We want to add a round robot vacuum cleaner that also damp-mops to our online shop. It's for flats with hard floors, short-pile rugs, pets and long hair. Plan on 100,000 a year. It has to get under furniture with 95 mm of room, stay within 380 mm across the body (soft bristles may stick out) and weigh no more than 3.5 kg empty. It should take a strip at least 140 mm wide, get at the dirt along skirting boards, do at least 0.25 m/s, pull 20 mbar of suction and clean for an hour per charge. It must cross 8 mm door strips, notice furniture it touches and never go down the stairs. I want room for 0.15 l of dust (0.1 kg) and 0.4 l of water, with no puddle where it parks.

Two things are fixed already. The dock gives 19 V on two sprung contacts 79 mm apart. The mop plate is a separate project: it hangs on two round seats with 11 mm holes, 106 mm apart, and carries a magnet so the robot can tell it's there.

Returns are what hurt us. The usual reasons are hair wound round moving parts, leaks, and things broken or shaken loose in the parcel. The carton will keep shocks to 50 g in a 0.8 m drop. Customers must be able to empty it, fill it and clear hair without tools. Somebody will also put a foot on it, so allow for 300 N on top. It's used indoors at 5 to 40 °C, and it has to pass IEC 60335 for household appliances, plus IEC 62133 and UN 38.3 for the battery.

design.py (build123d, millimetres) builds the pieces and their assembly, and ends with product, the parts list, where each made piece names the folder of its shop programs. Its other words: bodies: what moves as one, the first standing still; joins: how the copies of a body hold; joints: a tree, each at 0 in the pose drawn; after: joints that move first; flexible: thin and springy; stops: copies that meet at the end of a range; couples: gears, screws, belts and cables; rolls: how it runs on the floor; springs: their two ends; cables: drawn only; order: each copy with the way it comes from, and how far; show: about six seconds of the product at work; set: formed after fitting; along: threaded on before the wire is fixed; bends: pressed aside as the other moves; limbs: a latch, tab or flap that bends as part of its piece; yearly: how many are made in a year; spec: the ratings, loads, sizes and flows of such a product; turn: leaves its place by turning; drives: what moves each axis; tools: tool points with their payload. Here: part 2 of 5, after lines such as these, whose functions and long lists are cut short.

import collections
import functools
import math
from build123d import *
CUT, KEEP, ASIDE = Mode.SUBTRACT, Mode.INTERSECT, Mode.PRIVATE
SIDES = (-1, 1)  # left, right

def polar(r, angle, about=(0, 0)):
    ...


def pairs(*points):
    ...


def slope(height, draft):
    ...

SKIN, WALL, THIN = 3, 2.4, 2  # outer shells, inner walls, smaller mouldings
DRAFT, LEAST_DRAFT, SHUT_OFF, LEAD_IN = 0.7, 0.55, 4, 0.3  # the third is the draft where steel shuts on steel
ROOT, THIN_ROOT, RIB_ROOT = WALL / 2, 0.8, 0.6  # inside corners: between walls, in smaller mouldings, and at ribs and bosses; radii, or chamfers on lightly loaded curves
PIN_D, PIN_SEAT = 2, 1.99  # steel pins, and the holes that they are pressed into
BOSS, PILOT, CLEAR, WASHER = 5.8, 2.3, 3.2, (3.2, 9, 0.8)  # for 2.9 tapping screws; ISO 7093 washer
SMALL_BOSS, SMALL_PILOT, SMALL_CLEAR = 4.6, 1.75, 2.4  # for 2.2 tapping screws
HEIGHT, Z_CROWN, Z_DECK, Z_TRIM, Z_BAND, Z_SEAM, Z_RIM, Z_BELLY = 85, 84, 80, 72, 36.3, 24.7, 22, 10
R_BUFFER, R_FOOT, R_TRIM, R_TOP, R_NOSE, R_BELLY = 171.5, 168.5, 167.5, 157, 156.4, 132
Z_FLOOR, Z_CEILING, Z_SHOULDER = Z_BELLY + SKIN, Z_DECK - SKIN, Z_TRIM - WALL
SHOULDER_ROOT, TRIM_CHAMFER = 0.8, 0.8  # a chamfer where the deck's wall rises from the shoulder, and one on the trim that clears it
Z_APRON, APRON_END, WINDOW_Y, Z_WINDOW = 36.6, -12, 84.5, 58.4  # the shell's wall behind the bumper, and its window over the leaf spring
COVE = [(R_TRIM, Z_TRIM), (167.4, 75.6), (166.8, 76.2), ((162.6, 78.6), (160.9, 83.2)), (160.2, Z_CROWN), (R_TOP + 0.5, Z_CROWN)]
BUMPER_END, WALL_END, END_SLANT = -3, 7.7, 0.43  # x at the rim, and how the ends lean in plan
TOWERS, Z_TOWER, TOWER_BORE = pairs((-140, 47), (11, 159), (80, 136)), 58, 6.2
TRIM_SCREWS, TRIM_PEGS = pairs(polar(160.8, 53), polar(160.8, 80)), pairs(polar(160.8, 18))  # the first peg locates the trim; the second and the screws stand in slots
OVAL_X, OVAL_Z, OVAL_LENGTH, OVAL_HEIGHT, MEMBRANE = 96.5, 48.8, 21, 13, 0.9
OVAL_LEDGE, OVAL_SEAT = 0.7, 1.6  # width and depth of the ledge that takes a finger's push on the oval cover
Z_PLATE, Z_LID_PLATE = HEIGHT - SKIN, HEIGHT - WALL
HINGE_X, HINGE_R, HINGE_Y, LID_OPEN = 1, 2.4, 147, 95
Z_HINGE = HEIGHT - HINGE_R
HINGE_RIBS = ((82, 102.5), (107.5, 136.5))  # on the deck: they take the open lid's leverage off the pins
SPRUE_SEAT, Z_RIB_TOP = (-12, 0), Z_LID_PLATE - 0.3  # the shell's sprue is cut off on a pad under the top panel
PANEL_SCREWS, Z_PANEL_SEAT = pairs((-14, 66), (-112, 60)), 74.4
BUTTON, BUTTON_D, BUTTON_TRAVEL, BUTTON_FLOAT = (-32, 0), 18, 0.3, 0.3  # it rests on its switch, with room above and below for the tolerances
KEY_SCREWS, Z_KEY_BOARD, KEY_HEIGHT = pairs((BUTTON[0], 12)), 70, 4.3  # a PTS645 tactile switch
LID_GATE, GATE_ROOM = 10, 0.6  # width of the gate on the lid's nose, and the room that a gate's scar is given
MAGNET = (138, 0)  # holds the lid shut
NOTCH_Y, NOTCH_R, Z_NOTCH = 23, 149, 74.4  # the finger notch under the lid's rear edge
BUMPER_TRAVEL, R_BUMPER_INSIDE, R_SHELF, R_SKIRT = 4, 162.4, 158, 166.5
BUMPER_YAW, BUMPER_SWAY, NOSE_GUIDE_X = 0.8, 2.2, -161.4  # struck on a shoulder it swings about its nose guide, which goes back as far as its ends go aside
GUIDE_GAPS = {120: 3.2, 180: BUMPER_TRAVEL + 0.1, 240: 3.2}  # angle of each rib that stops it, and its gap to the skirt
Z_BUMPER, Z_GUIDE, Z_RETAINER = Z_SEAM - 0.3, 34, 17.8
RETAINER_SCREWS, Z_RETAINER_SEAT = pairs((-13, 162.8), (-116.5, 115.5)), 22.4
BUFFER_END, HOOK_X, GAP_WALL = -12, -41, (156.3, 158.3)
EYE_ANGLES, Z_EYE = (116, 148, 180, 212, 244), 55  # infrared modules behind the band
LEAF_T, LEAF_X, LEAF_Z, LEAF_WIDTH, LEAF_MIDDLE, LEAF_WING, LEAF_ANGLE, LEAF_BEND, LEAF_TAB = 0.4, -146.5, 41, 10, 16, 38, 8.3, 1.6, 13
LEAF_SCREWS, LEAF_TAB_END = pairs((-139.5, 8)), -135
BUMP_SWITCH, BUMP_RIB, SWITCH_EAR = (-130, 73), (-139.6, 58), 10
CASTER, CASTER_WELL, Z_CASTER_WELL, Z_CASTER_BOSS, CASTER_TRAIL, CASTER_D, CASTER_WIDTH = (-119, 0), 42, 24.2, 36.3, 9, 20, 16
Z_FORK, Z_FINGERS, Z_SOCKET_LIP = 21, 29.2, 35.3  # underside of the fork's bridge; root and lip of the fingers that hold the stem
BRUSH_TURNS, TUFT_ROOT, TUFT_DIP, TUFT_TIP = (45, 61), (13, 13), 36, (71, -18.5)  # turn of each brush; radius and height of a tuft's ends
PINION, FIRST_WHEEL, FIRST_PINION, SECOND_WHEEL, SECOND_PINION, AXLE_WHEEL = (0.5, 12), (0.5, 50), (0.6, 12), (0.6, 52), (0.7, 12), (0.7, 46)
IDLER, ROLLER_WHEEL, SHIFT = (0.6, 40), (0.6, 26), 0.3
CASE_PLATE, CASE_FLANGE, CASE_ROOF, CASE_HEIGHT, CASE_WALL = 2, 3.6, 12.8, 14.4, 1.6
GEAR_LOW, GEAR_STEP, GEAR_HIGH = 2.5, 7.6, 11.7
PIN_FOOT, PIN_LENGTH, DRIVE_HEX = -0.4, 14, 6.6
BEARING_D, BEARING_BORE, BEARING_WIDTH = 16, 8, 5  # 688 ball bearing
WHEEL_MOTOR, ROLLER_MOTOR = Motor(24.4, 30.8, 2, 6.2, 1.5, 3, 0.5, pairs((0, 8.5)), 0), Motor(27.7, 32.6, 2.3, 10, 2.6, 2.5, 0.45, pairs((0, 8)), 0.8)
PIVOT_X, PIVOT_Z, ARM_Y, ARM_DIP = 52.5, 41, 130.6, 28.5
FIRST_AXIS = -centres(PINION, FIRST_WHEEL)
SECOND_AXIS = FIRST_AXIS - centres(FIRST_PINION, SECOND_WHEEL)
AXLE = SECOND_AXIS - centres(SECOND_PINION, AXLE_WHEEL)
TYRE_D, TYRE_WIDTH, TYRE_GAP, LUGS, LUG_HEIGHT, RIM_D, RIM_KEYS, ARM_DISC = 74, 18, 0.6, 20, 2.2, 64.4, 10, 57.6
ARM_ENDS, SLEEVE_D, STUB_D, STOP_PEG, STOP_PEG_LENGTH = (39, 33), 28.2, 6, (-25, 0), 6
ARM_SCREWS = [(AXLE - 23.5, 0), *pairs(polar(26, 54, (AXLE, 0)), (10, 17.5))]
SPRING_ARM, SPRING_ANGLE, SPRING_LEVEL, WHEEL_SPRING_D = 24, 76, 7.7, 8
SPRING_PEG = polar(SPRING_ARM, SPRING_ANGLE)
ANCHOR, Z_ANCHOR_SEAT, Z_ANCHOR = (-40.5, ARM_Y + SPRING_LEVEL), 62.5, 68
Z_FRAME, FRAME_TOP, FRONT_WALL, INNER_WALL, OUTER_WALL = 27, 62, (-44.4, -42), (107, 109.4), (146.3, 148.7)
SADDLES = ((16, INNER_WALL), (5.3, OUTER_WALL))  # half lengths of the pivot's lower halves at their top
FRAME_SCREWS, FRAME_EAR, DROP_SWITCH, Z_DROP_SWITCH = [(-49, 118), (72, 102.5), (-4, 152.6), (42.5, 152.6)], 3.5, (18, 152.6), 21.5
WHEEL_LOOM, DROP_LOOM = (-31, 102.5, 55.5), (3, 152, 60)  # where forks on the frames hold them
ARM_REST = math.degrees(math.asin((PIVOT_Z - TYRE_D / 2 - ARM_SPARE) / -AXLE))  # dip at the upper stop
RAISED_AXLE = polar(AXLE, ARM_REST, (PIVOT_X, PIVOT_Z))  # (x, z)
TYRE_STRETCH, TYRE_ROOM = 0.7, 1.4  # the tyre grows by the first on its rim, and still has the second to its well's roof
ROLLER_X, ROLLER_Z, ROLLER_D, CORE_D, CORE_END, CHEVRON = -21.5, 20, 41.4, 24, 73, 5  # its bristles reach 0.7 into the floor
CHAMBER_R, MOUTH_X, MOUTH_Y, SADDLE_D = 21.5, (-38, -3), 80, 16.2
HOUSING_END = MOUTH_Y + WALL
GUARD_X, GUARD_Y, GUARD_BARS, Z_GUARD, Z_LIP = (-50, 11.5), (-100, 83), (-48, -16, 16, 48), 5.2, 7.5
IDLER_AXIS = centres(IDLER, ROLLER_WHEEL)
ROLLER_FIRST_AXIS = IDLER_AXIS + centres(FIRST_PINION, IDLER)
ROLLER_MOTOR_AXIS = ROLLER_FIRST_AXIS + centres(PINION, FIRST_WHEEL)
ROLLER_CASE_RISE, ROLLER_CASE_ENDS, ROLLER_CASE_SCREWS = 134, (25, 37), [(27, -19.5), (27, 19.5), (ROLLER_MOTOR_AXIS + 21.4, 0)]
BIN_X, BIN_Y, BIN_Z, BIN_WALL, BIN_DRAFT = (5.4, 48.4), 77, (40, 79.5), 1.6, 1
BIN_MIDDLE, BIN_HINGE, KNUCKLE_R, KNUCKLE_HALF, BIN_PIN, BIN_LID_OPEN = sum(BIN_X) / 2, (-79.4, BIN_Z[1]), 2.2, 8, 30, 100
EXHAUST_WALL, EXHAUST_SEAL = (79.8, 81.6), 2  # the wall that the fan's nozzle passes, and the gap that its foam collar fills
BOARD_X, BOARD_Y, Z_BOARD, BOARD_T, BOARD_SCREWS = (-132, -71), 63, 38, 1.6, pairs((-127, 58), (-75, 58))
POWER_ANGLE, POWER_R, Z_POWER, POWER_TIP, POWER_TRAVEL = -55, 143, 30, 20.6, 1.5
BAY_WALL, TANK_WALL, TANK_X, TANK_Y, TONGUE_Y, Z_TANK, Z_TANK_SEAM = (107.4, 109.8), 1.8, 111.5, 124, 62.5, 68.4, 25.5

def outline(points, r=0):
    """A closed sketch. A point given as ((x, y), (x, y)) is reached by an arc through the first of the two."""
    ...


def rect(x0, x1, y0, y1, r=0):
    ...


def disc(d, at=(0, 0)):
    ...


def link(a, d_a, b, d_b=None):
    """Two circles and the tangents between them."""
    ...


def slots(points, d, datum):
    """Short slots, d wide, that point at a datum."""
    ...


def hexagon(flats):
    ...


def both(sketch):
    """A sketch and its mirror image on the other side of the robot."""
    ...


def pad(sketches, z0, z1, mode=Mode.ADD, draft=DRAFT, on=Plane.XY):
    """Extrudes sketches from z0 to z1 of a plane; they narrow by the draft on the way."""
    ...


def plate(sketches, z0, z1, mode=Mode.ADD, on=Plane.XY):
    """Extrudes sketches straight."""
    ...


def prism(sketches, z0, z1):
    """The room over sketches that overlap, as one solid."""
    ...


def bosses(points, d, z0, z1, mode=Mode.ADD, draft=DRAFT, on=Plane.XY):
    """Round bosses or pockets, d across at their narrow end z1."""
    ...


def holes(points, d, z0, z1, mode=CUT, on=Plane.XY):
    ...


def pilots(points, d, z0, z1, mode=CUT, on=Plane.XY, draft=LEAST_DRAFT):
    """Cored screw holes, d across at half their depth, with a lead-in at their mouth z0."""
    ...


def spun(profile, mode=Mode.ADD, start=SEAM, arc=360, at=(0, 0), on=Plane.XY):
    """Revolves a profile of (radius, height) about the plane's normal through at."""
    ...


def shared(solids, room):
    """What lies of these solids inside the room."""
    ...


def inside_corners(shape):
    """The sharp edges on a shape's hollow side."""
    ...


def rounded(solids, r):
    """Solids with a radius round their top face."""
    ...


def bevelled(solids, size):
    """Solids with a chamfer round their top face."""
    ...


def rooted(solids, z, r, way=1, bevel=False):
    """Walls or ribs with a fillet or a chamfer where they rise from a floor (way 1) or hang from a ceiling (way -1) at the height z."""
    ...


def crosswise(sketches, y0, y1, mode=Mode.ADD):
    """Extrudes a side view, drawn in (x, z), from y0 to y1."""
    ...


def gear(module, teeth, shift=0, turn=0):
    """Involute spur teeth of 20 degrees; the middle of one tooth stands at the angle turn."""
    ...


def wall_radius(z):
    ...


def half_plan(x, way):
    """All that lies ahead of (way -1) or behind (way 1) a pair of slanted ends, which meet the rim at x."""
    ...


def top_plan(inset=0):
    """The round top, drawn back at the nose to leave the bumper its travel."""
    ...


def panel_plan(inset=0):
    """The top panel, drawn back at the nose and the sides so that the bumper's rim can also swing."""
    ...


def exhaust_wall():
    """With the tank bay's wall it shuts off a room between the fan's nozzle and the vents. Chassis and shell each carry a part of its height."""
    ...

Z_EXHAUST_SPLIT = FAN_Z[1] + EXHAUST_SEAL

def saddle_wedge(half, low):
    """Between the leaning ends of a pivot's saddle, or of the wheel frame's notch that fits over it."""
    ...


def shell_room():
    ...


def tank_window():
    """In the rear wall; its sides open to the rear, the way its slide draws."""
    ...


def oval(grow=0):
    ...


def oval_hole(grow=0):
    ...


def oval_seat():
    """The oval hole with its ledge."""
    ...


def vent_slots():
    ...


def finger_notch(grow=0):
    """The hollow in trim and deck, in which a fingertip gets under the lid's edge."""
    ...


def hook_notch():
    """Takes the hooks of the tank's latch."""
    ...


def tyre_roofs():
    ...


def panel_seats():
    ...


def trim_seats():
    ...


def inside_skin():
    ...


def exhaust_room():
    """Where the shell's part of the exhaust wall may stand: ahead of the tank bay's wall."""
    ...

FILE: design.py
def make_upper_shell():
    x, z = R_TOP - 0.05 + SHOULDER_ROOT, Z_TRIM + SHOULDER_ROOT
    with BuildPart() as part:
        spun([(0, Z_SEAM), (R_FOOT, Z_SEAM), (R_TRIM, Z_TRIM), (x, Z_TRIM), (x - SHOULDER_ROOT, z), (0, z)])
        pad(half_plan(WALL_END, 1), Z_SEAM, Z_DECK, KEEP)
        pad(top_plan(-0.35), Z_APRON, Z_DECK, draft=LEAST_DRAFT)
        add(shell_room() + tank_window(), mode=CUT)
        for at in TOWERS:
            bosses([at], BOSS, Z_CEILING + 1 if math.hypot(*at) < R_TOP else Z_TRIM - 1, Z_TOWER, draft=LEAST_DRAFT)
        bosses(PANEL_SCREWS, SMALL_BOSS + 4.6, Z_CEILING + 1, Z_PANEL_SEAT - WALL)
        bosses(KEY_SCREWS, SMALL_BOSS, Z_CEILING + 1, Z_KEY_BOARD + BOARD_T)
        holes([MAGNET], 9.5, Z_CEILING - 1.2, Z_CEILING, Mode.ADD)
        root, (a, b) = Z_CEILING + 1, INNER_WALL
        ribs = [*pad(both(rect(TANK_X + 1, 137, 39.3, 40.7)), root, Z_TANK + 0.3, ASIDE),  # guides over the tank
                *pad([*both(rect(-144, -56, 27.1, 28.9)), *both(rect(-130, -10, 51.1, 52.9)), rect(-88.9, -87.1, -122, 122), rect(-122.9, -121.1, -86, 86)], root, Z_CEILING - 5, ASIDE),
                *pad(rect(69.3, 70.7, -134, 134), root, Z_CEILING - 3, ASIDE)]
        add(rooted(ribs, Z_CEILING, RIB_ROOT, -1))
        wells = pad(both(outline([(68, a), (68, b), (FRONT_WALL[1], b), (FRONT_WALL[1], 130), (FRONT_WALL[0], 130), (FRONT_WALL[0], a)])), root, FRAME_TOP + 0.4, ASIDE)  # close the wheel wells above their frames
        add(rooted(wells, Z_CEILING, ROOT, -1))
        # the arms' upper stops bear on the gearcases right over the axles, and carry someone who steps on the robot
        x, z = RAISED_AXLE
        stops = pad(both(rect(x - 9, x + 9, ARM_Y + 0.2, ARM_Y + 3.2)), root, z + ARM_DISC / 2 - 1, ASIDE)
        add([stop.cut(*crosswise(disc(ARM_DISC, RAISED_AXLE), -140, 140, ASIDE)) for stop in rooted(stops, Z_CEILING, ROOT, -1)])
        add(shared(rooted(pad(outline(exhaust_wall()), root, Z_EXHAUST_SPLIT, ASIDE, LEAST_DRAFT), Z_CEILING, THIN_ROOT, -1), exhaust_room()))
        add(shared(rooted(pad(rect(BAY_WALL[0] + 0.1, BAY_WALL[1] - 0.1, EXHAUST_WALL[0], TANK_Y), root, Z_TANK + 0.3, ASIDE), Z_CEILING, RIB_ROOT, -1), inside_skin()))
        add(shared(finger_notch(WALL), plate(disc(2 * R_TOP - 2), Z_SHOULDER, Z_CEILING + 1, ASIDE)[0]))
        cradle, key = HINGE_X + HINGE_R + 0.1, HINGE_X - HINGE_R - THIN - 0.3
        pad([rib for ys in HINGE_RIBS for rib in both(rect(cradle, cradle + 3.4, *ys))], Z_DECK, Z_RIB_TOP)  # behind the lid's nose
        pad([rib for ys in HINGE_RIBS for rib in both(rect(key - 3, key, *ys))], Z_DECK, Z_PLATE - 0.3)  # ahead of the panel's rear wall
        bosses([SPRUE_SEAT], 5.4, Z_DECK, Z_RIB_TOP)
        add(panel_seats() + trim_seats(), mode=CUT)
        holes(PANEL_SCREWS, SMALL_CLEAR, Z_PANEL_SEAT - WALL, Z_PANEL_SEAT)
        plate([disc(SMALL_CLEAR, TRIM_PEGS[0]), *slots(TRIM_SCREWS + TRIM_PEGS[1:], SMALL_CLEAR, TRIM_PEGS[0])], Z_SHOULDER, Z_TRIM, CUT)
        holes([BUTTON], 14.5, Z_CEILING, Z_DECK)  # the lamps shine through it
        holes([MAGNET], 6.1, Z_DECK - 2, Z_DECK)
        plate(rect(HINGE_X - HINGE_R, HINGE_X + HINGE_R, -LID_GATE / 2 - 1, LID_GATE / 2 + 1, 1), Z_DECK - GATE_ROOM, Z_DECK, CUT)
        pilots(TOWERS, PILOT, Z_TOWER, Z_TOWER + 11.4, draft=0)
        pilots(KEY_SCREWS, SMALL_PILOT, Z_KEY_BOARD + BOARD_T, Z_CEILING + 0.6)
        plate([bin_plan(0.6), key_pocket(0.1), rect(BIN_MIDDLE - BIN_PIN / 2 - 0.8, BIN_MIDDLE + BIN_PIN / 2 + 0.8, BIN_HINGE[0] - 4.8, 0, 1)], Z_CEILING, Z_DECK, CUT)
        add(finger_notch() + hook_notch() + tyre_roofs(), mode=CUT)
        add(oval_seat() + vent_slots(), mode=CUT)
    return part.part


def wall_layer(inner, outer):
    """What lies between two depths under the wall's face, round the oval."""
    low, high = OVAL_Z - 10, OVAL_Z + 10
    return spun([(wall_radius(z) - depth, z) for depth, z in ((inner, low), (outer, low), (outer, high), (inner, high))], ASIDE, start=-80, arc=50)


def oval_hollow():
    """Behind the membrane, round the pip that pushes the power switch."""
    pip = polar(POWER_R + POWER_TIP, POWER_ANGLE)[0], OVAL_Z
    return pad(oval(-1.4), 105, 160, ASIDE, on=Plane.XZ)[0].cut(*wall_layer(0.25 + MEMBRANE, -20), *bosses([pip], 4.4, 160, 130, ASIDE, on=Plane.XZ))


def make_oval_cover():
    """A soft key: pressed from outside, its membrane works the power switch."""
    with BuildPart() as part:
        add(shared(wall_layer(OVAL_SEAT, 0.25), oval_hole(0.2)[0]))
        add(shared(wall_layer(SKIN + 0.1, OVAL_SEAT), oval_hole(0.2 - OVAL_LEDGE)[0]))  # a neck within the wall's ledge
        add(shared(wall_layer(SKIN + 1.1, SKIN + 0.1), oval_hole(0.7 - OVAL_LEDGE)[0]))  # a bead behind the wall
        add(oval_hollow(), mode=CUT)
    return part.part


def trim_groove():
    return [(R_TOP + 2, Z_TRIM), (R_TOP + 2.2, 77), (160.6, 77), (165.3, 74.2), (165.5, Z_TRIM)]


def trim_hollows():
    """The groove under the trim; it stops short of the ends and of the finger notch."""
    return [groove for start in (-87.2, 7.7) for groove in spun(trim_groove(), ASIDE, start=start, arc=79.5)]


def make_rear_trim():
    with BuildPart() as part:
        spun([*COVE, (R_TOP + 0.3, Z_TRIM + TRIM_CHAMFER), (R_TOP + 0.3 + TRIM_CHAMFER, Z_TRIM)], start=-95, arc=190)
        pad(half_plan(WALL_END, 1), Z_TRIM, Z_CROWN + 1, KEEP)
        add(trim_hollows() + finger_notch(), mode=CUT)
        bosses(TRIM_SCREWS, SMALL_BOSS, 77.2, Z_TRIM)
        bosses(TRIM_PEGS, SMALL_CLEAR - 0.15, 77.2, Z_SHOULDER)
        pilots(TRIM_SCREWS, SMALL_PILOT, Z_TRIM, 77, draft=0)
    return part.part


def top_blank(plan, low):
    """The flat top with its chamfered edge, before it is parted into panel and lid."""
    with BuildPart() as part:
        pad(plan(0.1), low, HEIGHT - 0.8)
        pad(plan(0.15), HEIGHT - 0.8, HEIGHT, draft=55)
    return part.part


def top_room(plan, x0, x1, top):
    return shared(plate(plan(THIN), Z_DECK - 1, top, ASIDE), plate(rect(x0, x1, -R_FOOT, R_FOOT), Z_DECK - 2, HEIGHT, ASIDE)[0])


def hinge_holes(d, inner):
    return [crosswise(disc(d, (HINGE_X, Z_HINGE)), side * inner, side * 190, ASIDE)[0] for side in SIDES]


def gate_relief():
    """In the panel's rear wall, for the scar of the lid's gate."""
    half, face = LID_GATE / 2 + 1, HINGE_X - HINGE_R - 0.2
    return pad(rect(face - GATE_ROOM - 0.3, HINGE_X + HINGE_R, -half - 0.3, half + 0.3), Z_DECK, HEIGHT - 1.4, ASIDE, SHUT_OFF)


def make_top_panel():
    edge, ear = HINGE_X - HINGE_R - 0.2, HINGE_X + HINGE_R + 0.2
    with BuildPart() as part:
        add(top_blank(panel_plan, Z_DECK))
        pad(outline([(-170, -170), (ear, -170), (ear, -HINGE_Y - 0.3), (edge, -HINGE_Y - 0.3), (edge, HINGE_Y + 0.3), (ear, HINGE_Y + 0.3), (ear, 170), (-170, 170)]), Z_DECK, HEIGHT, KEEP)
        add(top_room(panel_plan, -170, edge - THIN, Z_PLATE), mode=CUT)
        ribs = [rect(x - 0.6, x + 0.6, -160, 160) for x in (-55, -95, -130)] + [rect(-160, edge - 1, y - 0.6, y + 0.6) for y in (-105, -40, 40, 105)]
        add(shared(plate(ribs, Z_DECK, Z_PLATE, ASIDE), plate(panel_plan(1), Z_DECK - 1, HEIGHT, ASIDE)[0]))
        bosses(PANEL_SCREWS, SMALL_BOSS, Z_PLATE, Z_PANEL_SEAT)
        pilots(PANEL_SCREWS, SMALL_PILOT, Z_PANEL_SEAT, Z_PLATE + 0.1)
        holes([BUTTON], BUTTON_D + 0.5, Z_PLATE, HEIGHT)
        holes([SPRUE_SEAT], 8, Z_PLATE, Z_RIB_TOP + GATE_ROOM)
        add(hinge_holes(PIN_SEAT, HINGE_Y) + gate_relief(), mode=CUT)
    return part.part


def lid_grip(grow=0):
    """Over the finger notch the skirt is set back, which leaves the lid's edge as a lip."""
    return rect(NOTCH_R - 2 - grow, 180, 1 - NOTCH_Y - grow, NOTCH_Y - 1 + grow, 4 + grow)


def make_lid():
    low, axis = Z_DECK + 0.1, (HINGE_X, Z_HINGE)
    with BuildPart() as part:
        add(top_blank(top_plan, low))
        nose = [(HINGE_X, HEIGHT), (polar(HINGE_R, 180, axis), polar(HINGE_R, 295, axis))]
        crosswise(outline([*nose, (HINGE_X + 5, low - 0.2), (170, low - 1), (170, HEIGHT + 1), (HINGE_X + 2, HEIGHT + 1)]), -170, 170, KEEP)  # its nose is round about the hinge
        add(top_room(top_plan, HINGE_X + 0.9, 170, Z_LID_PLATE), mode=CUT)
        plate(both(rect(HINGE_X, HINGE_X + 3, HINGE_Y - 10.3, HINGE_Y)), low + 0.1, Z_LID_PLATE)  # knuckles
        pad(both(rect(-5, HINGE_X + HINGE_R + 1.2, HINGE_Y, 170)), HEIGHT, Z_DECK, CUT)
        ribs = [rect(x - 0.6, x + 0.6, -160, 160) for x in (58, 96, 128)] + [rect(HINGE_X + 0.5 if abs(y) > BIN_Y else 58, 160, y - 0.6, y + 0.6) for y in (-105, -40, 40, 105)]
        add(shared(plate(ribs, low, Z_LID_PLATE, ASIDE), plate(top_plan(1), Z_DECK - 1, HEIGHT, ASIDE)[0]))
        plate([rect(BIN_X[0] + 6, BIN_X[1] - 6, y - 0.6, y + 0.6) for y in (-60, 60)], BIN_Z[1] + BIN_WALL + 0.4, Z_LID_PLATE)  # hold the bin down
        holes([MAGNET], 8.6, low, Z_LID_PLATE, Mode.ADD)
        holes([MAGNET], 6.1, low, low + 2)
        add(shared(plate(lid_grip(1.6), low, Z_LID_PLATE, ASIDE), plate(top_plan(1), Z_DECK - 1, HEIGHT, ASIDE)[0]))
        plate(lid_grip(), low, Z_LID_PLATE, CUT)
        add(hinge_holes(PIN_D + 0.2, HINGE_Y - 9.4), mode=CUT)
    return part.part


BUTTON_FLANGE = (Z_DECK + BUTTON_TRAVEL + BUTTON_FLOAT, Z_PLATE - BUTTON_FLOAT)


def make_button():
    r, (low, high), tip = BUTTON_D / 2, BUTTON_FLANGE, Z_KEY_BOARD + BOARD_T + KEY_HEIGHT
    with BuildPart() as part:
        spun([(0, tip), (1.4, tip), (1.5, 83.2), (r - 1.6, 83.2), (r - 1.5, low), (r + 1.6, low), (r + 1.6, high), (r, high), (r, HEIGHT - 0.4), (r - 0.4, HEIGHT), (0, HEIGHT)])
    return part.part


# ---------------------------------------------------------------- bumper
def bumper_ring(profile, low, high):
    spun(profile, start=85, arc=190)
    pad(half_plan(BUMPER_END, -1), low, high, KEEP)

def make_bumper_frame():
    shelf, foot = Z_GUIDE + 0.3, wall_radius(Z_BAND) - 2.2
    with BuildPart() as part:
        bumper_ring([(R_FOOT, Z_BUMPER), (R_FOOT - 0.15, Z_BAND), (foot - 0.1, Z_BAND), (foot - 0.2, Z_BAND + 1), (165, Z_BAND + 1.2), (164.65, Z_TRIM), (R_BUMPER_INSIDE + 0.35, Z_TRIM), (R_BUMPER_INSIDE, Z_BAND),
                     (R_SHELF, Z_BAND), (R_SHELF, shelf), (R_SKIRT - 0.15, shelf), (R_SKIRT, Z_BUMPER)], Z_BUMPER, Z_TRIM + 1)
        plate(both(rect(-11.5, 0, 150, R_BUMPER_INSIDE - 0.8)), shelf, Z_BAND, CUT)
        tip = -R_NOSE - BUMPER_TRAVEL
        pad(both(outline([(-R_SKIRT - 0.5, 1.1), (tip - 0.6, 1.1), (tip, 1.5), (tip, 3.2), (-R_SKIRT - 0.5, 3.2)])), shelf, Z_SEAM + 0.3)  # the nose guide: two cheeks astride the chassis' middle rib
        pad([link(at, 5.6, polar(R_SKIRT - 0.9, math.degrees(math.atan2(at[1], at[0]))), 3.6) for at in RETAINER_SCREWS], shelf, Z_BUMPER)
        pilots(RETAINER_SCREWS, SMALL_PILOT, Z_BUMPER, shelf - 1)
        for start in (157.5, 196.5):  # the leaf spring's tips slide on these pads
            spun([(161.05, shelf), (R_BUMPER_INSIDE + 1, shelf), (R_BUMPER_INSIDE + 1, LEAF_Z + LEAF_WIDTH + 1), (161.25, LEAF_Z + LEAF_WIDTH + 1)], start=start, arc=6)
        x, y = BUMP_RIB
        pad(both(rect(-math.sqrt((R_BUMPER_INSIDE + 1) ** 2 - y * y), x, y - 0.9, y + 0.9)), shelf, 44)  # press the bump switches
        pad([Rot(0, 0, angle) * rect(160, 167, -6.3, 6.3) for angle in EYE_ANGLES], Z_TRIM, Z_EYE, CUT)
    return part.part


def make_sensor_band():
    foot, head = wall_radius(Z_BAND), R_TRIM - 0.2
    with BuildPart() as part:
        bumper_ring([(foot, Z_BAND), (head, Z_TRIM - 0.3), (head - 0.3, Z_TRIM), (head - 2.2, Z_TRIM), (foot - 2.2, Z_BAND)], Z_BAND, Z_TRIM + 1)
    return part.part


RIM_UNDERSIDE = [(R_TOP + 0.4, Z_DECK + 0.4), (159.6, Z_DECK + 0.4), (159.9, 77.6), (161.3, 75.6), (161.5, Z_TRIM - 1.4), (R_BUMPER_INSIDE + 0.2, Z_TRIM - 1.4), (R_BUMPER_INSIDE + 0.25, Z_TRIM)]  # its crown swings over the deck, its tongue lies inside the frame


def make_bumper_rim():
    with BuildPart() as part:
        bumper_ring([*COVE, *RIM_UNDERSIDE], Z_TRIM - 2, Z_CROWN + 1)
    return part.part


BUFFER_Z = (Z_SEAM, 31.4, 34.4)  # foot, knee and top


def buffer_side():
    """The buffer's side view, drawn right across the robot."""
    low, _, high = BUFFER_Z
    corner = (BUFFER_END - 5, high - 5)
    return crosswise(outline([(-180, low), (BUFFER_END + slope(corner[1] - low, SHUT_OFF), low), (BUFFER_END, corner[1]), (polar(5, 45, corner), (corner[0], high)), (-180, high)]), -180, 180, ASIDE)


def make_buffer():
    low, knee, high = BUFFER_Z
    back = lambda z: R_FOOT - 0.15 * (z - Z_BUMPER) / (Z_BAND - Z_BUMPER)
    with BuildPart() as part:
        spun([(back(low), low), (R_BUFFER - 0.4, low), (R_BUFFER, low + 0.5), (R_BUFFER - 0.3, knee), ((169.6, 32.6), (R_FOOT + 0.3, high)), (back(high), high)], start=92, arc=176)
        add(buffer_side(), mode=KEEP)
        blend = [(BUFFER_END - 5, R_BUFFER), ((BUFFER_END - 2.6, 169.2), (BUFFER_END + 1, R_FOOT - 0.1)), (BUFFER_END + 1, 175), (BUFFER_END - 5, 175)]
        plate(both(outline(blend)), low, high, CUT)  # its ends run out into the wall
    return part.part


def retainer_slots(d):
    # the screws' holes are drawn out towards the nose, as retainer and frame shrink unlike
    return slots(RETAINER_SCREWS, d, (-R_SKIRT, 0))


def retainer_counterbores():
    return pad(retainer_slots(4.75), Z_RETAINER - 1, Z_RETAINER_SEAT, ASIDE)


def make_bumper_retainer():
    low, r = Z_RETAINER, R_FOOT - 0.9
    inside = [(R_NOSE - 1, low + THIN), (159.5, low + THIN), (r - 2.1, 23.3), (r - 2, Z_BUMPER)]
    with BuildPart() as part:
        spun([(r, Z_BUMPER), (r - 0.2, 22.2), (160, low), (R_NOSE - 1, low), *inside], start=85, arc=190)
        rests = [rect(x - 9, x + 3, y - 0.9, y + 0.9) for x, y in pairs(polar(161.8, min(GUIDE_GAPS)), (HOOK_X, 155.6))]  # under the chassis' ribs
        hooks = pad(both(rect(HOOK_X + 0.05, HOOK_X + 3, 153, 158.2)), low, Z_GUIDE - 1, ASIDE)  # catch behind the chassis' ribs
        add(shared([*pad(retainer_slots(7.4), low, Z_BUMPER, ASIDE), *pad(rests, low, Z_BUMPER, ASIDE), *hooks], spun([(150, low + 1), (160, low + 1), (r - 1, 22.8), (r - 1, Z_BAND), (150, Z_BAND)], ASIDE)[0]))
        pad(half_plan(BUMPER_END, -1), Z_GUIDE, low - 1, KEEP)
        pad(disc(2 * (R_NOSE + BUMPER_SWAY + 0.4), (BUMPER_SWAY - BUMPER_TRAVEL, 0)), Z_GUIDE, low - 1, CUT, LEAST_DRAFT)
        add(retainer_counterbores(), mode=CUT)
        plate(retainer_slots(SMALL_CLEAR), Z_RETAINER_SEAT, Z_BUMPER, CUT)
    return part.part


def leaf_wing():
    """The centre of a wing's bend, and the ends of its front and rear face."""
    centre = (LEAF_X - LEAF_T - LEAF_BEND, LEAF_MIDDLE)
    starts = [polar(r, LEAF_ANGLE, centre) for r in (LEAF_BEND, LEAF_BEND + LEAF_T)]
    return centre, starts, [polar(LEAF_WING, 90 + LEAF_ANGLE, p) for p in starts]


def make_bumper_spring():
    centre, starts, tips = leaf_wing()
    outer, heel = LEAF_BEND + LEAF_T, (LEAF_X + LEAF_BEND, Z_BOARD + LEAF_BEND + LEAF_T)
    with BuildPart() as part:
        plate(outline([(LEAF_X, 0), (LEAF_X, LEAF_MIDDLE), (polar(outer, LEAF_ANGLE / 2, centre), starts[1]), tips[1], tips[0], starts[0], (polar(LEAF_BEND, LEAF_ANGLE / 2, centre), (LEAF_X - LEAF_T, LEAF_MIDDLE)), (LEAF_X - LEAF_T, 0)]), LEAF_Z, LEAF_Z + LEAF_WIDTH)
        mirror(about=Plane.XZ)
        crosswise(outline([(LEAF_X, LEAF_Z), (LEAF_X - LEAF_T, LEAF_Z), (LEAF_X - LEAF_T, heel[1]), (polar(outer, 225, heel), (heel[0], Z_BOARD)), (LEAF_TAB_END, Z_BOARD), (LEAF_TAB_END, Z_BOARD + LEAF_T),
                           (heel[0], Z_BOARD + LEAF_T), (polar(LEAF_BEND, 225, heel), (LEAF_X, heel[1]))]), -LEAF_TAB, LEAF_TAB)
        holes(LEAF_SCREWS, SMALL_CLEAR, Z_BOARD, Z_BOARD + LEAF_T)
    return part.part


# ---------------------------------------------------------------- wheel modules
def teeth(size, pinion):
    """Pinions are shifted out and have a tooth on X; their wheels are shifted in and have a gap there."""
    return gear(*size, SHIFT if pinion else -SHIFT, 0 if pinion else 180 / size[1])


def flatted(d):
    """A motor's shaft with its flat."""
    flat = d / 2 - 0.4
    y = math.sqrt(d * d / 4 - flat * flat)
    return outline([(flat, y), ((-d / 2, 0), (flat, -y))])


PINION_Z, PINION_PRESS = (GEAR_LOW - 0.2, GEAR_STEP - 0.6), 0.03


def make_pinion(motor=WHEEL_MOTOR):
    with BuildPart() as part:
        plate(teeth(PINION, True), *PINION_Z)
        plate(flatted(motor.shaft - PINION_PRESS), *PINION_Z, CUT)
    return part.part


def make_roller_pinion():
    return make_pinion(ROLLER_MOTOR)


FIRST_FACE = GEAR_LOW + 3.5


@functools.cache
def make_first_gear():
    with BuildPart() as part:
        plate(teeth(FIRST_WHEEL, False), GEAR_LOW, FIRST_FACE)
        plate(teeth(FIRST_PINION, True), FIRST_FACE, GEAR_HIGH)
        spun([(4.8, FIRST_FACE), (5, FIRST_FACE - 1.5), (9.8, FIRST_FACE - 1.5), (10, FIRST_FACE)], CUT)
        holes([(0, 0)], PIN_D + 0.15, GEAR_LOW, GEAR_HIGH)
    return part.part


GEAR_GATE = (6, 0)  # a pip on the web takes the gate, clear of the thrust face and of the cover


def gate_pip():
    bosses([GEAR_GATE], 2.4, GEAR_HIGH - 2.2, GEAR_HIGH)


def make_second_gear():
    top = GEAR_HIGH - 0.5
    with BuildPart() as part:
        plate(teeth(SECOND_PINION, True), GEAR_LOW, GEAR_STEP)
        plate(teeth(SECOND_WHEEL, False), GEAR_STEP, top)
        holes([(0, 0)], 5, top, GEAR_HIGH, Mode.ADD)
        spun([(2.8, top), (3, top - 1.6), (12.4, top - 1.6), (12.6, top)], CUT)
        gate_pip()
        holes([(0, 0)], PIN_D + 0.15, GEAR_LOW, GEAR_HIGH)
    return part.part


AXLE_FACE, AXLE_END, JOURNAL_D = GEAR_STEP - 0.5, -11, 5


def make_axle_gear():
    with BuildPart() as part:
        plate(teeth(AXLE_WHEEL, False), GEAR_LOW, AXLE_FACE)
        spun([(0, -BEARING_WIDTH + 0.1), (BEARING_BORE / 2 - 0.3, -BEARING_WIDTH + 0.1), (BEARING_BORE / 2, -BEARING_WIDTH + 0.5), (BEARING_BORE / 2, 0), (5, 0), (5, GEAR_LOW), (3.5, AXLE_FACE), (3.4, 10.2), (JOURNAL_D / 2, 10.2), (JOURNAL_D / 2, CASE_ROOF), (JOURNAL_D / 2 - 0.3, CASE_ROOF + 0.3), (0, CASE_ROOF + 0.3)])
        pad(hexagon(DRIVE_HEX), -BEARING_WIDTH + 0.1, AXLE_END, draft=LEAST_DRAFT)
        spun([(3.5, AXLE_FACE), (3.7, GEAR_LOW + 2.2), (12.4, GEAR_LOW + 2.2), (12.6, AXLE_FACE)], CUT)
        pilots([(0, 0)], PILOT, AXLE_END, -1)
        bosses([(0, 0)], 2.4, CASE_ROOF + 0.3, 0.6, CUT)
    return part.part


def bearing_seat(at, floor, mouth):
    """A press seat for a 688 bearing, with a lead-in cone. Its floor stops the bearing one way; the gear and the cover's bush the other."""
    r, grip = BEARING_D / 2 - 0.04, floor + math.copysign(2.9, mouth - floor)
    return spun([(0, floor), (r, floor), (r, grip), (r + 0.25, mouth), (0, mouth)], CUT, at=at)


def arm_plan(inset=0):
    return link((AXLE, 0), ARM_ENDS[0] - 2 * inset, (0, 0), ARM_ENDS[1] - 2 * inset)


def arm_flange():
    return [arm_plan(), disc(ARM_DISC, (AXLE, 0)), *(link((0, 0), 14, at, 6.6) for at in ARM_SCREWS[3:])]


def case_floor(plan, pins, motor, at):
    """The inside of a gearcase: the lip that locates its cover, the seats of its pins, and the motor's holes."""
    plate(plan(CASE_WALL + 0.2), CASE_PLATE, CASE_PLATE + 0.4)
    plate(plan(CASE_WALL + 1.3), CASE_PLATE, CASE_PLATE + 0.4, CUT)
    holes(pins, 4, CASE_PLATE, GEAR_LOW - 0.2, Mode.ADD)
    holes(pins, PIN_SEAT, PIN_FOOT, GEAR_LOW)
    holes([at], motor.boss + 0.2, -motor.seat, CASE_PLATE)
    holes([(at[0] + x, y) for x, y in motor.screws], motor.thread + 0.2, -motor.seat, CASE_PLATE)


def make_gearcase():
    step, end = INNER_WALL[1] + 0.5 - ARM_Y, INNER_WALL[0] - 1.5 - ARM_Y
    with BuildPart() as part:
        plate(arm_flange(), 0, CASE_PLATE)
        spun([(12.4, 0), (15.2, 0), (14.85, step), (SLEEVE_D / 2, step), (SLEEVE_D / 2 - 0.07, end + 0.3), (SLEEVE_D / 2 - 0.35, end), (12.75, end)])  # holds the motor, and is the arm's pivot
        bosses([(AXLE, 0)], BEARING_D + 4.4, 0, -BEARING_WIDTH - 1.6)
        chamfer(inside_corners(part.part).filter_by_position(Axis.Z, -0.1, 0.1), RIB_ROOT)
        bosses(ARM_SCREWS, SMALL_BOSS, 0, -5)
        holes([(FIRST_AXIS, 0), (SECOND_AXIS, 0)], 4, -1.4, 0, Mode.ADD)
        case_floor(arm_plan, [(FIRST_AXIS, 0), (SECOND_AXIS, 0)], WHEEL_MOTOR, (0, 0))
        bearing_seat((AXLE, 0), -BEARING_WIDTH, CASE_PLATE)
        holes([(AXLE, 0)], 13.4, -BEARING_WIDTH - 1.6, 0)
        pilots(ARM_SCREWS, SMALL_PILOT, CASE_PLATE, -4)
    return part.part


def case_room(plan):
    return bevelled(pad(plan(CASE_WALL), CASE_PLATE, CASE_ROOF, ASIDE), RIB_ROOT)


def case_cover(plan, flange, pins, pin_foot, motor, shaft, bush_foot, screws):
    """The cup over a gear train, with the upper seats of its pins, the bush of its output, and a post that keeps the pinion on its shaft."""
    cup = pad(plan(0), CASE_PLATE, CASE_HEIGHT + pin_foot - PIN_FOOT, ASIDE)[0]
    plate(flange, CASE_PLATE, CASE_FLANGE)
    add(shared(rooted(rounded([cup], 1.2), CASE_FLANGE, RIB_ROOT, bevel=True), prism(flange, CASE_PLATE, CASE_HEIGHT + 1)))
    holes(screws, 4.4, CASE_FLANGE, CASE_FLANGE + RIB_ROOT)  # flat under the screws' heads
    add(case_room(plan), mode=CUT)
    holes(pins, 4.6, GEAR_HIGH + 0.3, CASE_ROOF, Mode.ADD)
    holes(pins, PIN_D + 0.05, GEAR_HIGH, pin_foot + PIN_LENGTH)
    bosses([motor], 5, CASE_ROOF, GEAR_STEP + 0.3)
    bosses([motor], 2.9, GEAR_STEP + 0.3, CASE_ROOF, CUT)
    holes([shaft], 7.8, bush_foot, CASE_ROOF, Mode.ADD)
    holes([shaft], JOURNAL_D + 0.2, bush_foot, CASE_ROOF + 0.6)
    holes(screws, SMALL_CLEAR, CASE_PLATE, CASE_FLANGE)


Z_SPRING_PEG = SPRING_LEVEL + WHEEL_SPRING_D / 2 + 0.2
BUTTRESS, BUTTRESS_CORE, Z_BUTTRESS = 4.4, 1.4, SPRING_LEVEL - 0.9  # it ties the spring's peg to the cup, under the hook, and is cored from below


@functools.cache
def make_left_gear_cover():
    ear = [link((0, 0), 22, SPRING_PEG, 9), link(ARM_SCREWS[4], 6.6, SPRING_PEG, 9)]  # the spring's ear, webbed to the screw beside it
    cup, to_peg = ARM_ENDS[1] / 2, Rot(0, 0, SPRING_ANGLE)
    with BuildPart() as part:
        case_cover(arm_plan, [*arm_flange(), *ear], [(FIRST_AXIS, 0), (SECOND_AXIS, 0)], PIN_FOOT, (0, 0), (AXLE, 0), 10.5, ARM_SCREWS)
        holes([(0, 0)], 10, CASE_HEIGHT, OUTER_WALL[0] - 0.5 - ARM_Y, Mode.ADD)
        bosses([(0, 0)], STUB_D - 0.05, CASE_HEIGHT, OUTER_WALL[1] + 0.8 - ARM_Y, draft=LEAST_DRAFT)
        bosses([(0, 0)], 2.7, CASE_ROOF, OUTER_WALL[1] - 0.8 - ARM_Y, CUT)
        pad(link(STOP_PEG, 4.1, (STOP_PEG[0] + STOP_PEG_LENGTH, 0), 3.5), CASE_HEIGHT, 24, draft=LEAST_DRAFT)
        bosses([SPRING_PEG], BOSS, CASE_PLATE + 1, Z_SPRING_PEG)
        bosses([SPRING_PEG], BOSS, CASE_FLANGE, CASE_FLANGE + THIN_ROOT, draft=45)
        pad(to_peg * rect(cup - 1, SPRING_ARM, -BUTTRESS / 2, BUTTRESS / 2), CASE_FLANGE, Z_BUTTRESS)
        pad(to_peg * link((cup + 1.2, 0), BUTTRESS_CORE, (SPRING_ARM - 3.7, 0)), CASE_PLATE, Z_BUTTRESS - CASE_WALL, CUT)
        pilots([SPRING_PEG], PILOT, Z_SPRING_PEG, CASE_FLANGE + 0.6)
    return part.part


def make_right_gear_cover():
    with BuildPart() as part:
        add(make_left_gear_cover())
        mirror(about=Plane.XZ, mode=Mode.REPLACE)
    return part.part


WHEEL_BACK, WHEEL_SEAT, KEY_END = -TYRE_GAP - TYRE_WIDTH, AXLE_END - 2.2, -TYRE_GAP - 2.8


def rim_keys():
    return pad([Rot(0, 0, 360 * k / RIM_KEYS) * rect(RIM_D / 2 - 1.6, RIM_D / 2 + 1.1, -1.2, 1.2) for k in range(RIM_KEYS)], KEY_END, WHEEL_BACK, ASIDE, LEAST_DRAFT)


def make_wheel():
    r, lean, web = RIM_D / 2, slope(TYRE_WIDTH, DRAFT), WHEEL_BACK + THIN
    with BuildPart() as part:
        spun([(CLEAR / 2, WHEEL_SEAT), (3.1, WHEEL_SEAT), (3.2, WHEEL_BACK), (r - lean - 0.4, WHEEL_BACK), (r - lean, WHEEL_BACK + 0.4), (r, KEY_END), (r, -TYRE_GAP), (r - 2.2, -TYRE_GAP), (r - 2.2 - lean, web), (5.5, web), (5.2, -BEARING_WIDTH), (CLEAR / 2, -BEARING_WIDTH)], start=60)
        add(rim_keys())
        pad([Rot(0, 0, 60 * k + 30) * rect(4.8, r - 1.6, -0.7, 0.7) for k in range(6)], web - 0.5, -9)
        chamfer(inside_corners(part.part).filter_by_position(Axis.Z, web - 0.1, -10).filter_by(lambda edge: 5 < math.hypot(*tuple(edge @ 0.5)[:2]) < r - 2), THIN_ROOT)
        pad(hexagon(DRIVE_HEX + 0.1), -BEARING_WIDTH, AXLE_END - GATE_ROOM, CUT, LEAST_DRAFT)
    return part.part


def make_tyre():
    r, root, row, lean = TYRE_D / 2, TYRE_D / 2 - LUG_HEIGHT, TYRE_WIDTH / 3, slope(TYRE_WIDTH, DRAFT)
    half, bore = math.degrees(2.2 / r), RIM_D / 2 - TYRE_STRETCH  # it is stretched onto the rim
    lug = outline([polar(root - 0.4, -1.65 * half), polar(r, -half), ((r, 0), polar(r, half)), polar(root - 0.4, 1.65 * half)])
    with BuildPart() as part:
        spun([(bore - lean, WHEEL_BACK), (root, WHEEL_BACK), (root, -TYRE_GAP), (bore, -TYRE_GAP)])
        for k in range(3):  # three staggered rows
            plate([Rot(0, 0, 360 / LUGS * (n + k / 2)) * lug for n in range(LUGS)], WHEEL_BACK + k * row, WHEEL_BACK + (k + 1) * row)
        add(rim_keys(), mode=CUT)
    return part.part


Z_ANCHOR_PEG, Z_PEG_WINDOW = Z_ANCHOR + WHEEL_SPRING_D / 2 + 0.2, PIVOT_Z + polar(STOP_PEG[0], ARM_REST)[1] + 3.2  # the peg stays clear of the window's top


def frame_notches():
    """Open from below in the right frame: the upper halves of the pivot, the stop peg's window and the anchor's core."""
    low, notches = Z_FRAME - 1, []
    for (half, wall), d in zip(SADDLES, (SLEEVE_D, STUB_D)):
        opening = saddle_wedge(half + 0.3, low).fuse(*crosswise(disc(d + 0.3, (PIVOT_X, PIVOT_Z)), 100, 160, ASIDE))
        notches += shared(pad(rect(0, 100, *wall), PIVOT_Z + d / 2 + 1, low, ASIDE, -SHUT_OFF), opening)
    return [*notches, *pad(rect(24.7, 37.3, OUTER_WALL[0] - 0.2, OUTER_WALL[1] + 0.2), Z_PEG_WINDOW, low, ASIDE, -SHUT_OFF),
            *bosses([ANCHOR], 4.2, low, Z_ANCHOR_SEAT - THIN, ASIDE, LEAST_DRAFT)]


@functools.cache
def make_right_wheel_frame():
    (a, b), (c, d), (e, f) = INNER_WALL, OUTER_WALL, FRONT_WALL
    with BuildPart() as part:
        pad(outline([(74, a), (74, b), (f, b), (f, 140.8), (-27.5, c), (62.5, c), (62.5, d), (-28, d), (e, 142.4), (e, a)]), Z_FRAME, FRAME_TOP, draft=LEAST_DRAFT)
        front, rear, *outer = FRAME_SCREWS
        ears = [rect(front[0] - 3.5, e + 1, front[1] - 3.5, front[1] + 3.5, 1), rect(rear[0] - 3.5, rear[0] + 3.5, rear[1] - 3.5, a + 1.4, 1), *(rect(x - 3.3, x + 3.1, d - 1.4, y + 3.3, 1) for x, y in outer)]
        pad(ears, Z_FRAME, Z_FRAME + FRAME_EAR)
        for (x, y, z), wall in ((WHEEL_LOOM, a + 1), (DROP_LOOM, d - 1)):  # forks that grip the looms
            pad(rect(x - 1.1, x + 1.1, wall, y + math.copysign(3.6, y - wall)), Z_FRAME, FRAME_TOP, draft=LEAST_DRAFT)
            pad(rect(x - 2, x + 2, y - 1.6, y + 1.6), FRAME_TOP + 1, z - 1.8, CUT)
        fillet(inside_corners(part.part).filter_by(lambda edge: edge.length > 20), THIN_ROOT)
        bosses([ANCHOR], 7.6, Z_FRAME, Z_ANCHOR_SEAT, draft=LEAST_DRAFT)
        bosses([ANCHOR], BOSS, Z_ANCHOR_SEAT, Z_ANCHOR_PEG)
        add(frame_notches(), mode=CUT)
        holes(FRAME_SCREWS, CLEAR, Z_FRAME, Z_FRAME + FRAME_EAR)
        pilots([ANCHOR], PILOT, Z_ANCHOR_PEG, Z_ANCHOR_PEG - 8)
    return part.part


def make_left_wheel_frame():
    with BuildPart() as part:
        add(make_right_wheel_frame())
        mirror(about=Plane.XZ, mode=Mode.REPLACE)
    return part.part


def arm_frame(side):
    return Plane((PIVOT_X, side * ARM_Y, PIVOT_Z), x_dir=(math.cos(math.radians(ARM_DIP)), 0, math.sin(math.radians(ARM_DIP))), z_dir=(0, side, 0)).location


def spring_ends(side):
    """The ends of a wheel spring's coil. Beyond each, a hook reaches round the frame's anchor or the arm's peg."""
    anchor, peg = Vector(ANCHOR[0], side * ANCHOR[1], Z_ANCHOR), (arm_frame(side) * Pos(SPRING_PEG[0], -side * SPRING_PEG[1], SPRING_LEVEL)).position
    way = (peg - anchor).normalized() * (BOSS / 2 + 0.4)
    return anchor + way, peg - way


WHEEL_SPRING_WIRE, WHEEL_SPRING_LENGTH = 1, (spring_ends(1)[1] - spring_ends(1)[0]).length  # wound with 43.5 turns


def coil(d, wire, length):
    with BuildPart() as part:
        spun([(d / 2 - wire, 0), (d / 2, 0), (d / 2, length), (d / 2 - wire, length)])
    return part.part


def make_wheel_spring():
    return coil(WHEEL_SPRING_D, WHEEL_SPRING_WIRE, WHEEL_SPRING_LENGTH)


# ---------------------------------------------------------------- caster
FORK_TOP, Z_FORK_HUB, STEM_D, STEM_HEAD, STEM_GROOVE, CASTER_AXLE = Z_FORK + 2.5, Z_FORK - 1.4, 4, (5.4, 1), 3.2, 2.5


def caster_axle_holes():
    return [crosswise(disc(CASTER_AXLE - 0.03, (CASTER_TRAIL, CASTER_D / 2)), side * (CASTER_WIDTH / 2), side * 40, ASIDE)[0] for side in SIDES]


def make_caster_fork():
    inner = CASTER_WIDTH / 2 + 0.3
    with BuildPart() as part:
        pad(rect(-16, 15, -inner - 2.4, inner + 2.4, 3), FORK_TOP, 1)
        crosswise(outline([(-17, FORK_TOP), (-17, 9), (3.9, 1.4), (5.5, 1.9), (16, 9), (16, FORK_TOP)]), -15, 15, KEEP)  # a ramp of 20 degrees up to the roller
        pad([rect(-1.8, 20, -inner - 0.25, inner + 0.25), rect(-14, -3.8, -inner - 0.25, inner + 0.25, 1.2)], 1, Z_FORK, CUT)
        pad(rect(-4.6, -1, -4.2, 4.2), 1, Z_FORK, CUT)
        fillet(inside_corners(part.part), THIN_ROOT)
        holes([(0, 0)], 9, FORK_TOP, Z_CASTER_WELL, Mode.ADD)
        bosses([(0, 0)], 6.6, Z_FORK, Z_FORK_HUB)
        holes([(0, 0)], STEM_D + 0.2, Z_FORK_HUB, Z_CASTER_WELL)
        add(caster_axle_holes(), mode=CUT)
    return part.part


def make_caster_roller():
    r, w, bore = CASTER_D / 2, CASTER_WIDTH / 2, CASTER_AXLE / 2 + 0.1
    with BuildPart() as part:
        spun([(bore, 0), (bore + 0.1, w), (3, w), (3.15, 1), (r - 3, 1), (r - 2.9, w - 0.5), (r - 1.5, w - 0.5), ((r - 0.45, w / 2), (r, 0))])
        mirror(about=Plane.XY)
    return part.part


Z_STEM = (Z_FORK_HUB - 0.2 - STEM_HEAD[1], Z_FORK_HUB - 0.2, Z_CASTER_BOSS + 1)  # head's face, its shoulder, tip
STEM_PROFILE = [(0, Z_STEM[0]), (STEM_HEAD[0] / 2 - 0.3, Z_STEM[0]), (STEM_HEAD[0] / 2, Z_STEM[0] + 0.3), (STEM_HEAD[0] / 2, Z_STEM[1]), (STEM_D / 2, Z_STEM[1]), (STEM_D / 2, Z_STEM[2] - 0.6), (STEM_D / 2 - 0.4, Z_STEM[2]), (0, Z_STEM[2])]
STEM_NECK = (Z_SOCKET_LIP - 0.9, Z_CASTER_BOSS - 0.15)  # the groove that the socket's fingers snap into


def make_caster_stem():
    with BuildPart() as part:
        spun(STEM_PROFILE)
        spun([(STEM_GROOVE / 2, STEM_NECK[0]), (STEM_D, STEM_NECK[0]), (STEM_D, STEM_NECK[1]), (STEM_GROOVE / 2, STEM_NECK[1])], CUT)
    return part.part


# ---------------------------------------------------------------- side brushes
HUB_Z, HUB_SEAT, BRUSH_HEX, FERRULE = (10.4, 16.2), 12.4, 5, (4.4, 7.5)
BRUSH_RING, Z_BRUSH_RING = (2.5, 1), HUB_SEAT - 0.45  # bore and cord of the O-ring that the hub clicks over, and its middle
TUFT_PLACE = Pos(TUFT_ROOT[0], 0, TUFT_ROOT[1]) * Rot(0, 90 + TUFT_DIP, 0)


def tuft_point(along, up):
    """(radius, height) of a point that is measured from a tuft's root."""
    return polar(up, 90 - TUFT_DIP, polar(along, -TUFT_DIP, TUFT_ROOT))


def tuft_seats():
    half, at = FERRULE[0] / 2, tuft_point
    side_view = crosswise(outline([at(0, half), at(FERRULE[1] + 1, half), (21.3, 4), (at(0, -half)[0] - 0.1, 4), at(0, -half)]), -5, 5, ASIDE)
    seat = shared(side_view, pad(rect(0, 30, -half - 0.2, half + 0.2), 3, HUB_Z[1], ASIDE)[0])[0]
    return [Rot(0, 0, 120 * k) * seat for k in range(3)]


def make_brush_hub():
    (low, high), at = HUB_Z, tuft_point
    with BuildPart() as part:
        spun([(2.15, HUB_SEAT), (2.8, HUB_SEAT), (2.85, low), (4.6, low), (4.65, high - 2), (10.2, high - 2), (10.3, low + 0.6), (12, low + 0.6), (11.9, high - 0.5), (11.4, high), (4.2, high), (4.15, high + 2.4), (2.3, high + 2.4), (2.3, HUB_SEAT + 1.8), (1.95, HUB_SEAT + 1.2), (1.95, HUB_SEAT + 0.3)])
        arm = crosswise(outline([(10.4, high - 0.4), at(0, 3.5), at(FERRULE[1], 3.5), at(FERRULE[1], -0.6), (at(FERRULE[1], -0.6)[0] - 1, at(FERRULE[1], -0.6)[1]), (10.4, low + 0.6)]), -5, 5, ASIDE)[0]
        arms = [piece for end in (high, 6) for piece in shared([arm], pad(rect(0, 30, -3.6, 3.6), at(FERRULE[1], 3.5)[1], end, ASIDE, 1)[0])]
        add([Rot(0, 0, 120 * k) * piece for piece in arms for k in range(3)])
        add(tuft_seats(), mode=CUT)
        pad(hexagon(BRUSH_HEX + 0.15), high + 2.4, HUB_SEAT + 1.6, CUT)
    return part.part


def make_tuft():
    """Nylon bristles, fanning out of a fused root."""
    size, length = FERRULE
    tip = (TUFT_PLACE.inverse() * Pos(TUFT_TIP[0], 0, TUFT_TIP[1])).position
    strand = rect(-0.28, 0.28, -0.28, 0.28)
    spots = [(0, 0), *(polar(0.85, 60 * k + 15) for k in range(6)), *(polar(1.7, 30 * k) for k in range(12))]
    with BuildPart() as part:
        plate(rect(-size / 2, size / 2, -size / 2, size / 2), 0, length)
        bristles = []
        for k, (x, y) in enumerate(spots):
            path = Edge.make_tangent_arc((x, y, length - 0.5), (0, 0, 1), tip + Vector(2.2 * x, 3.4 * y, min(0.9 * x, 3 * x) - k % 3))
            bristles.append(Solid.sweep(Pos(x, y, length - 0.5) * strand, path))
        add(bristles)
    return part.part


# ---------------------------------------------------------------- main roller
ROLLER_CASE = Plane((ROLLER_X, -HOUSING_END, ROLLER_Z), x_dir=(math.cos(math.radians(ROLLER_CASE_RISE)), 0, math.sin(math.radians(ROLLER_CASE_RISE))), z_dir=(0, -1, 0)).location
ROLLER_PINS, PLUG_END, PLUG_BOSS, PLUG_DEPTH, BRISTLE_WIDTH, BLADE_WIDTH = [(IDLER_AXIS, 0), (ROLLER_FIRST_AXIS, 0)], 79.5, 12, 6, 3, 1.6
CORE_BORE, CORE_FLATS, ROW_END, ROOT_END, STRIP_FOOT, CORE_POSTS = 20, 17.2, CORE_END - 1, CORE_END - PLUG_DEPTH - 0.5, (5.4, 1.6), (-61, -8, 8, 61)  # inside the core
DRIVE_SQUARE, DRIVE_DEPTH, DRIVE_LAND, ROLLER_TILT = 6, 5, 2.2, 8  # the square's tip tapers, so that the roller can be tilted out
END_FLANGE, ROLLER_PLAY, CAP_PLAY = CORE_END + 1.6, 0.9, 0.2  # the roller's end play each way leaves its nylon room to swell; the last is the cap's share


def roller_case_plan(inset=0):
    return link((0, 0), ROLLER_CASE_ENDS[0] - 2 * inset, (ROLLER_MOTOR_AXIS, 0), ROLLER_CASE_ENDS[1] - 2 * inset)


def roller_case_flange():
    return [roller_case_plan(), *(link((min(x, ROLLER_MOTOR_AXIS), 0), 14, (x, y), 6.4) for x, y in ROLLER_CASE_SCREWS)]


def make_roller_gearcase():
    with BuildPart() as part:
        plate(roller_case_flange(), 0, CASE_PLATE)
        holes([(0, 0)], SADDLE_D - 0.2, -WALL + 0.2, 0, Mode.ADD)  # pilot in the housing's end
        bosses(ROLLER_CASE_SCREWS[2:], SMALL_BOSS, 0, -5)
        holes([(ROLLER_MOTOR_AXIS, 0)], 23, -ROLLER_MOTOR.seat, 0, Mode.ADD)  # keeps the motor's boss under the first gear
        case_floor(roller_case_plan, ROLLER_PINS, ROLLER_MOTOR, (ROLLER_MOTOR_AXIS, 0))
        plate(rect(ROLLER_FIRST_AXIS - 4, ROLLER_FIRST_AXIS + 0.2, -2.2, 2.2), -1.2, 0)  # stops the pin that the housing's end doesn't cover
        bosses([(0, 0)], BEARING_D + 3.4, CASE_PLATE, 1 + BEARING_WIDTH)
        bearing_seat((0, 0), 1, 1 + BEARING_WIDTH)
        pilots([(0, 0)], 13.2, -WALL + 0.2, 1)
        holes(ROLLER_CASE_SCREWS[:2], SMALL_CLEAR, 0, CASE_PLATE)
        pilots(ROLLER_CASE_SCREWS[2:], SMALL_PILOT, CASE_PLATE, -4)
    return part.part


def make_roller_gear_cover():
    with BuildPart() as part:
        case_cover(roller_case_plan, roller_case_flange(), ROLLER_PINS, 0, (ROLLER_MOTOR_AXIS, 0), (0, 0), GEAR_HIGH - 0.2, ROLLER_CASE_SCREWS)
    return part.part


def make_idler():
    top = GEAR_HIGH - 0.5
    with BuildPart() as part:
        plate(teeth(IDLER, False), GEAR_STEP, top)
        spun([(0, GEAR_LOW), (2.1, GEAR_LOW), (2.2, GEAR_STEP), (2.5, top), (2.5, GEAR_HIGH), (0, GEAR_HIGH)])
        spun([(2.8, top), (3, top - 1.6), (9, top - 1.6), (9.2, top)], CUT)
        gate_pip()
        holes([(0, 0)], PIN_D + 0.15, GEAR_LOW, GEAR_HIGH)
    return part.part


def drive_square(grow=0):
    """Its corners are turned off, to pass the bearing."""
    half = DRIVE_SQUARE / 2 + grow
    r = BEARING_BORE / 2 - 0.05 + 2 * grow
    corner = math.sqrt(r * r - half * half)
    return outline([(half, -corner), *(point for k in range(4) for point in (polar(corner, 90 * k + 90, polar(half, 90 * k)), (polar(r, 90 * k + 45), polar(corner, 90 * k, polar(half, 90 * k + 90)))))])


def make_roller_gear():
    top, land, end = GEAR_HIGH - 0.5, PLUG_END - DRIVE_LAND - HOUSING_END, PLUG_END - DRIVE_DEPTH - HOUSING_END
    with BuildPart() as part:
        plate(teeth(ROLLER_WHEEL, True), GEAR_STEP, top)
        spun([(0, 1), (BEARING_BORE / 2 - 0.3, 1), (BEARING_BORE / 2 + 0.02, 1.4), (BEARING_BORE / 2 + 0.02, 1 + BEARING_WIDTH), (5, 1 + BEARING_WIDTH), (5, GEAR_STEP), (JOURNAL_D / 2, top), (JOURNAL_D / 2, CASE_ROOF), (JOURNAL_D / 2 - 0.3, CASE_ROOF + 0.3), (0, CASE_ROOF + 0.3)])
        pad(drive_square(), 1, land, draft=LEAST_DRAFT)
        pad(drive_square(-slope(1 - land, LEAST_DRAFT)), land, end, draft=ROLLER_TILT)
        bosses([(0, 0)], 2.4, CASE_ROOF + 0.3, 4, CUT)
        bosses([(0, 0)], 2.2, end, 2.4, CUT)
    return part.part


def row_offset(y):
    """The rows are V-shaped along the roller's axis Y. Their ends lead, and sweep the dirt to the middle."""
    return CHEVRON * (1 - 2 * abs(y) / ROW_END)


def chevron(left, right, reach=ROW_END):
    """A strip along a row, seen from outside, between two distances from its middle line."""
    return outline([*((row_offset(y) + right, y) for y in (-reach, 0, reach)), *((row_offset(y) + left, y) for y in (reach, 0, -reach))])

def ring(inner, outer, y0, y1, mode=Mode.ADD):
    """A tube about Y, from its two diameters."""
    return spun([(inner / 2, -y0), (outer / 2, -y0), (outer / 2, -y1), (inner / 2, -y1)], mode, on=Plane.XZ)


def row(width, inner, outer, reach=ROW_END):
    """A row that stands out along Z, between two diameters."""
    return shared(plate(chevron(-width / 2, width / 2, reach), 0, ROLLER_D, ASIDE), ring(inner, outer, -MOUTH_Y, MOUTH_Y, ASIDE)[0])[0]


def bar_notches(inner, half):
    """Where the guard's bars pass, the rows are cut away and the core's wall runs through."""
    return [ring(inner, ROLLER_D + 2, y - half, y + half, ASIDE)[0] for y in GUARD_BARS]


QUARTER_TURNS = [Rot(0, 90, 0), Rot(0, 270, 0)]  # from a bristle row to the blades


def under_parting(lift=0):
    """What lies under the two V-shaped faces on which the core's halves meet."""
    return [turn * plate(chevron(*ends, 2 * MOUTH_Y), 0, 40, ASIDE)[0] for turn, ends in zip(QUARTER_TURNS, ((-lift, 50), (-50, lift)))]


def core_room():
    bore = crosswise(disc(CORE_BORE), -100, 100, ASIDE)[0].fuse(*plate(rect(-20, 20, -100, 100), -20, 0, ASIDE))
    return shared(pad(rect(-CORE_FLATS / 2 - 0.15, CORE_FLATS / 2 + 0.15, -110, 110), -10, CORE_D, ASIDE, LEAST_DRAFT), bore)
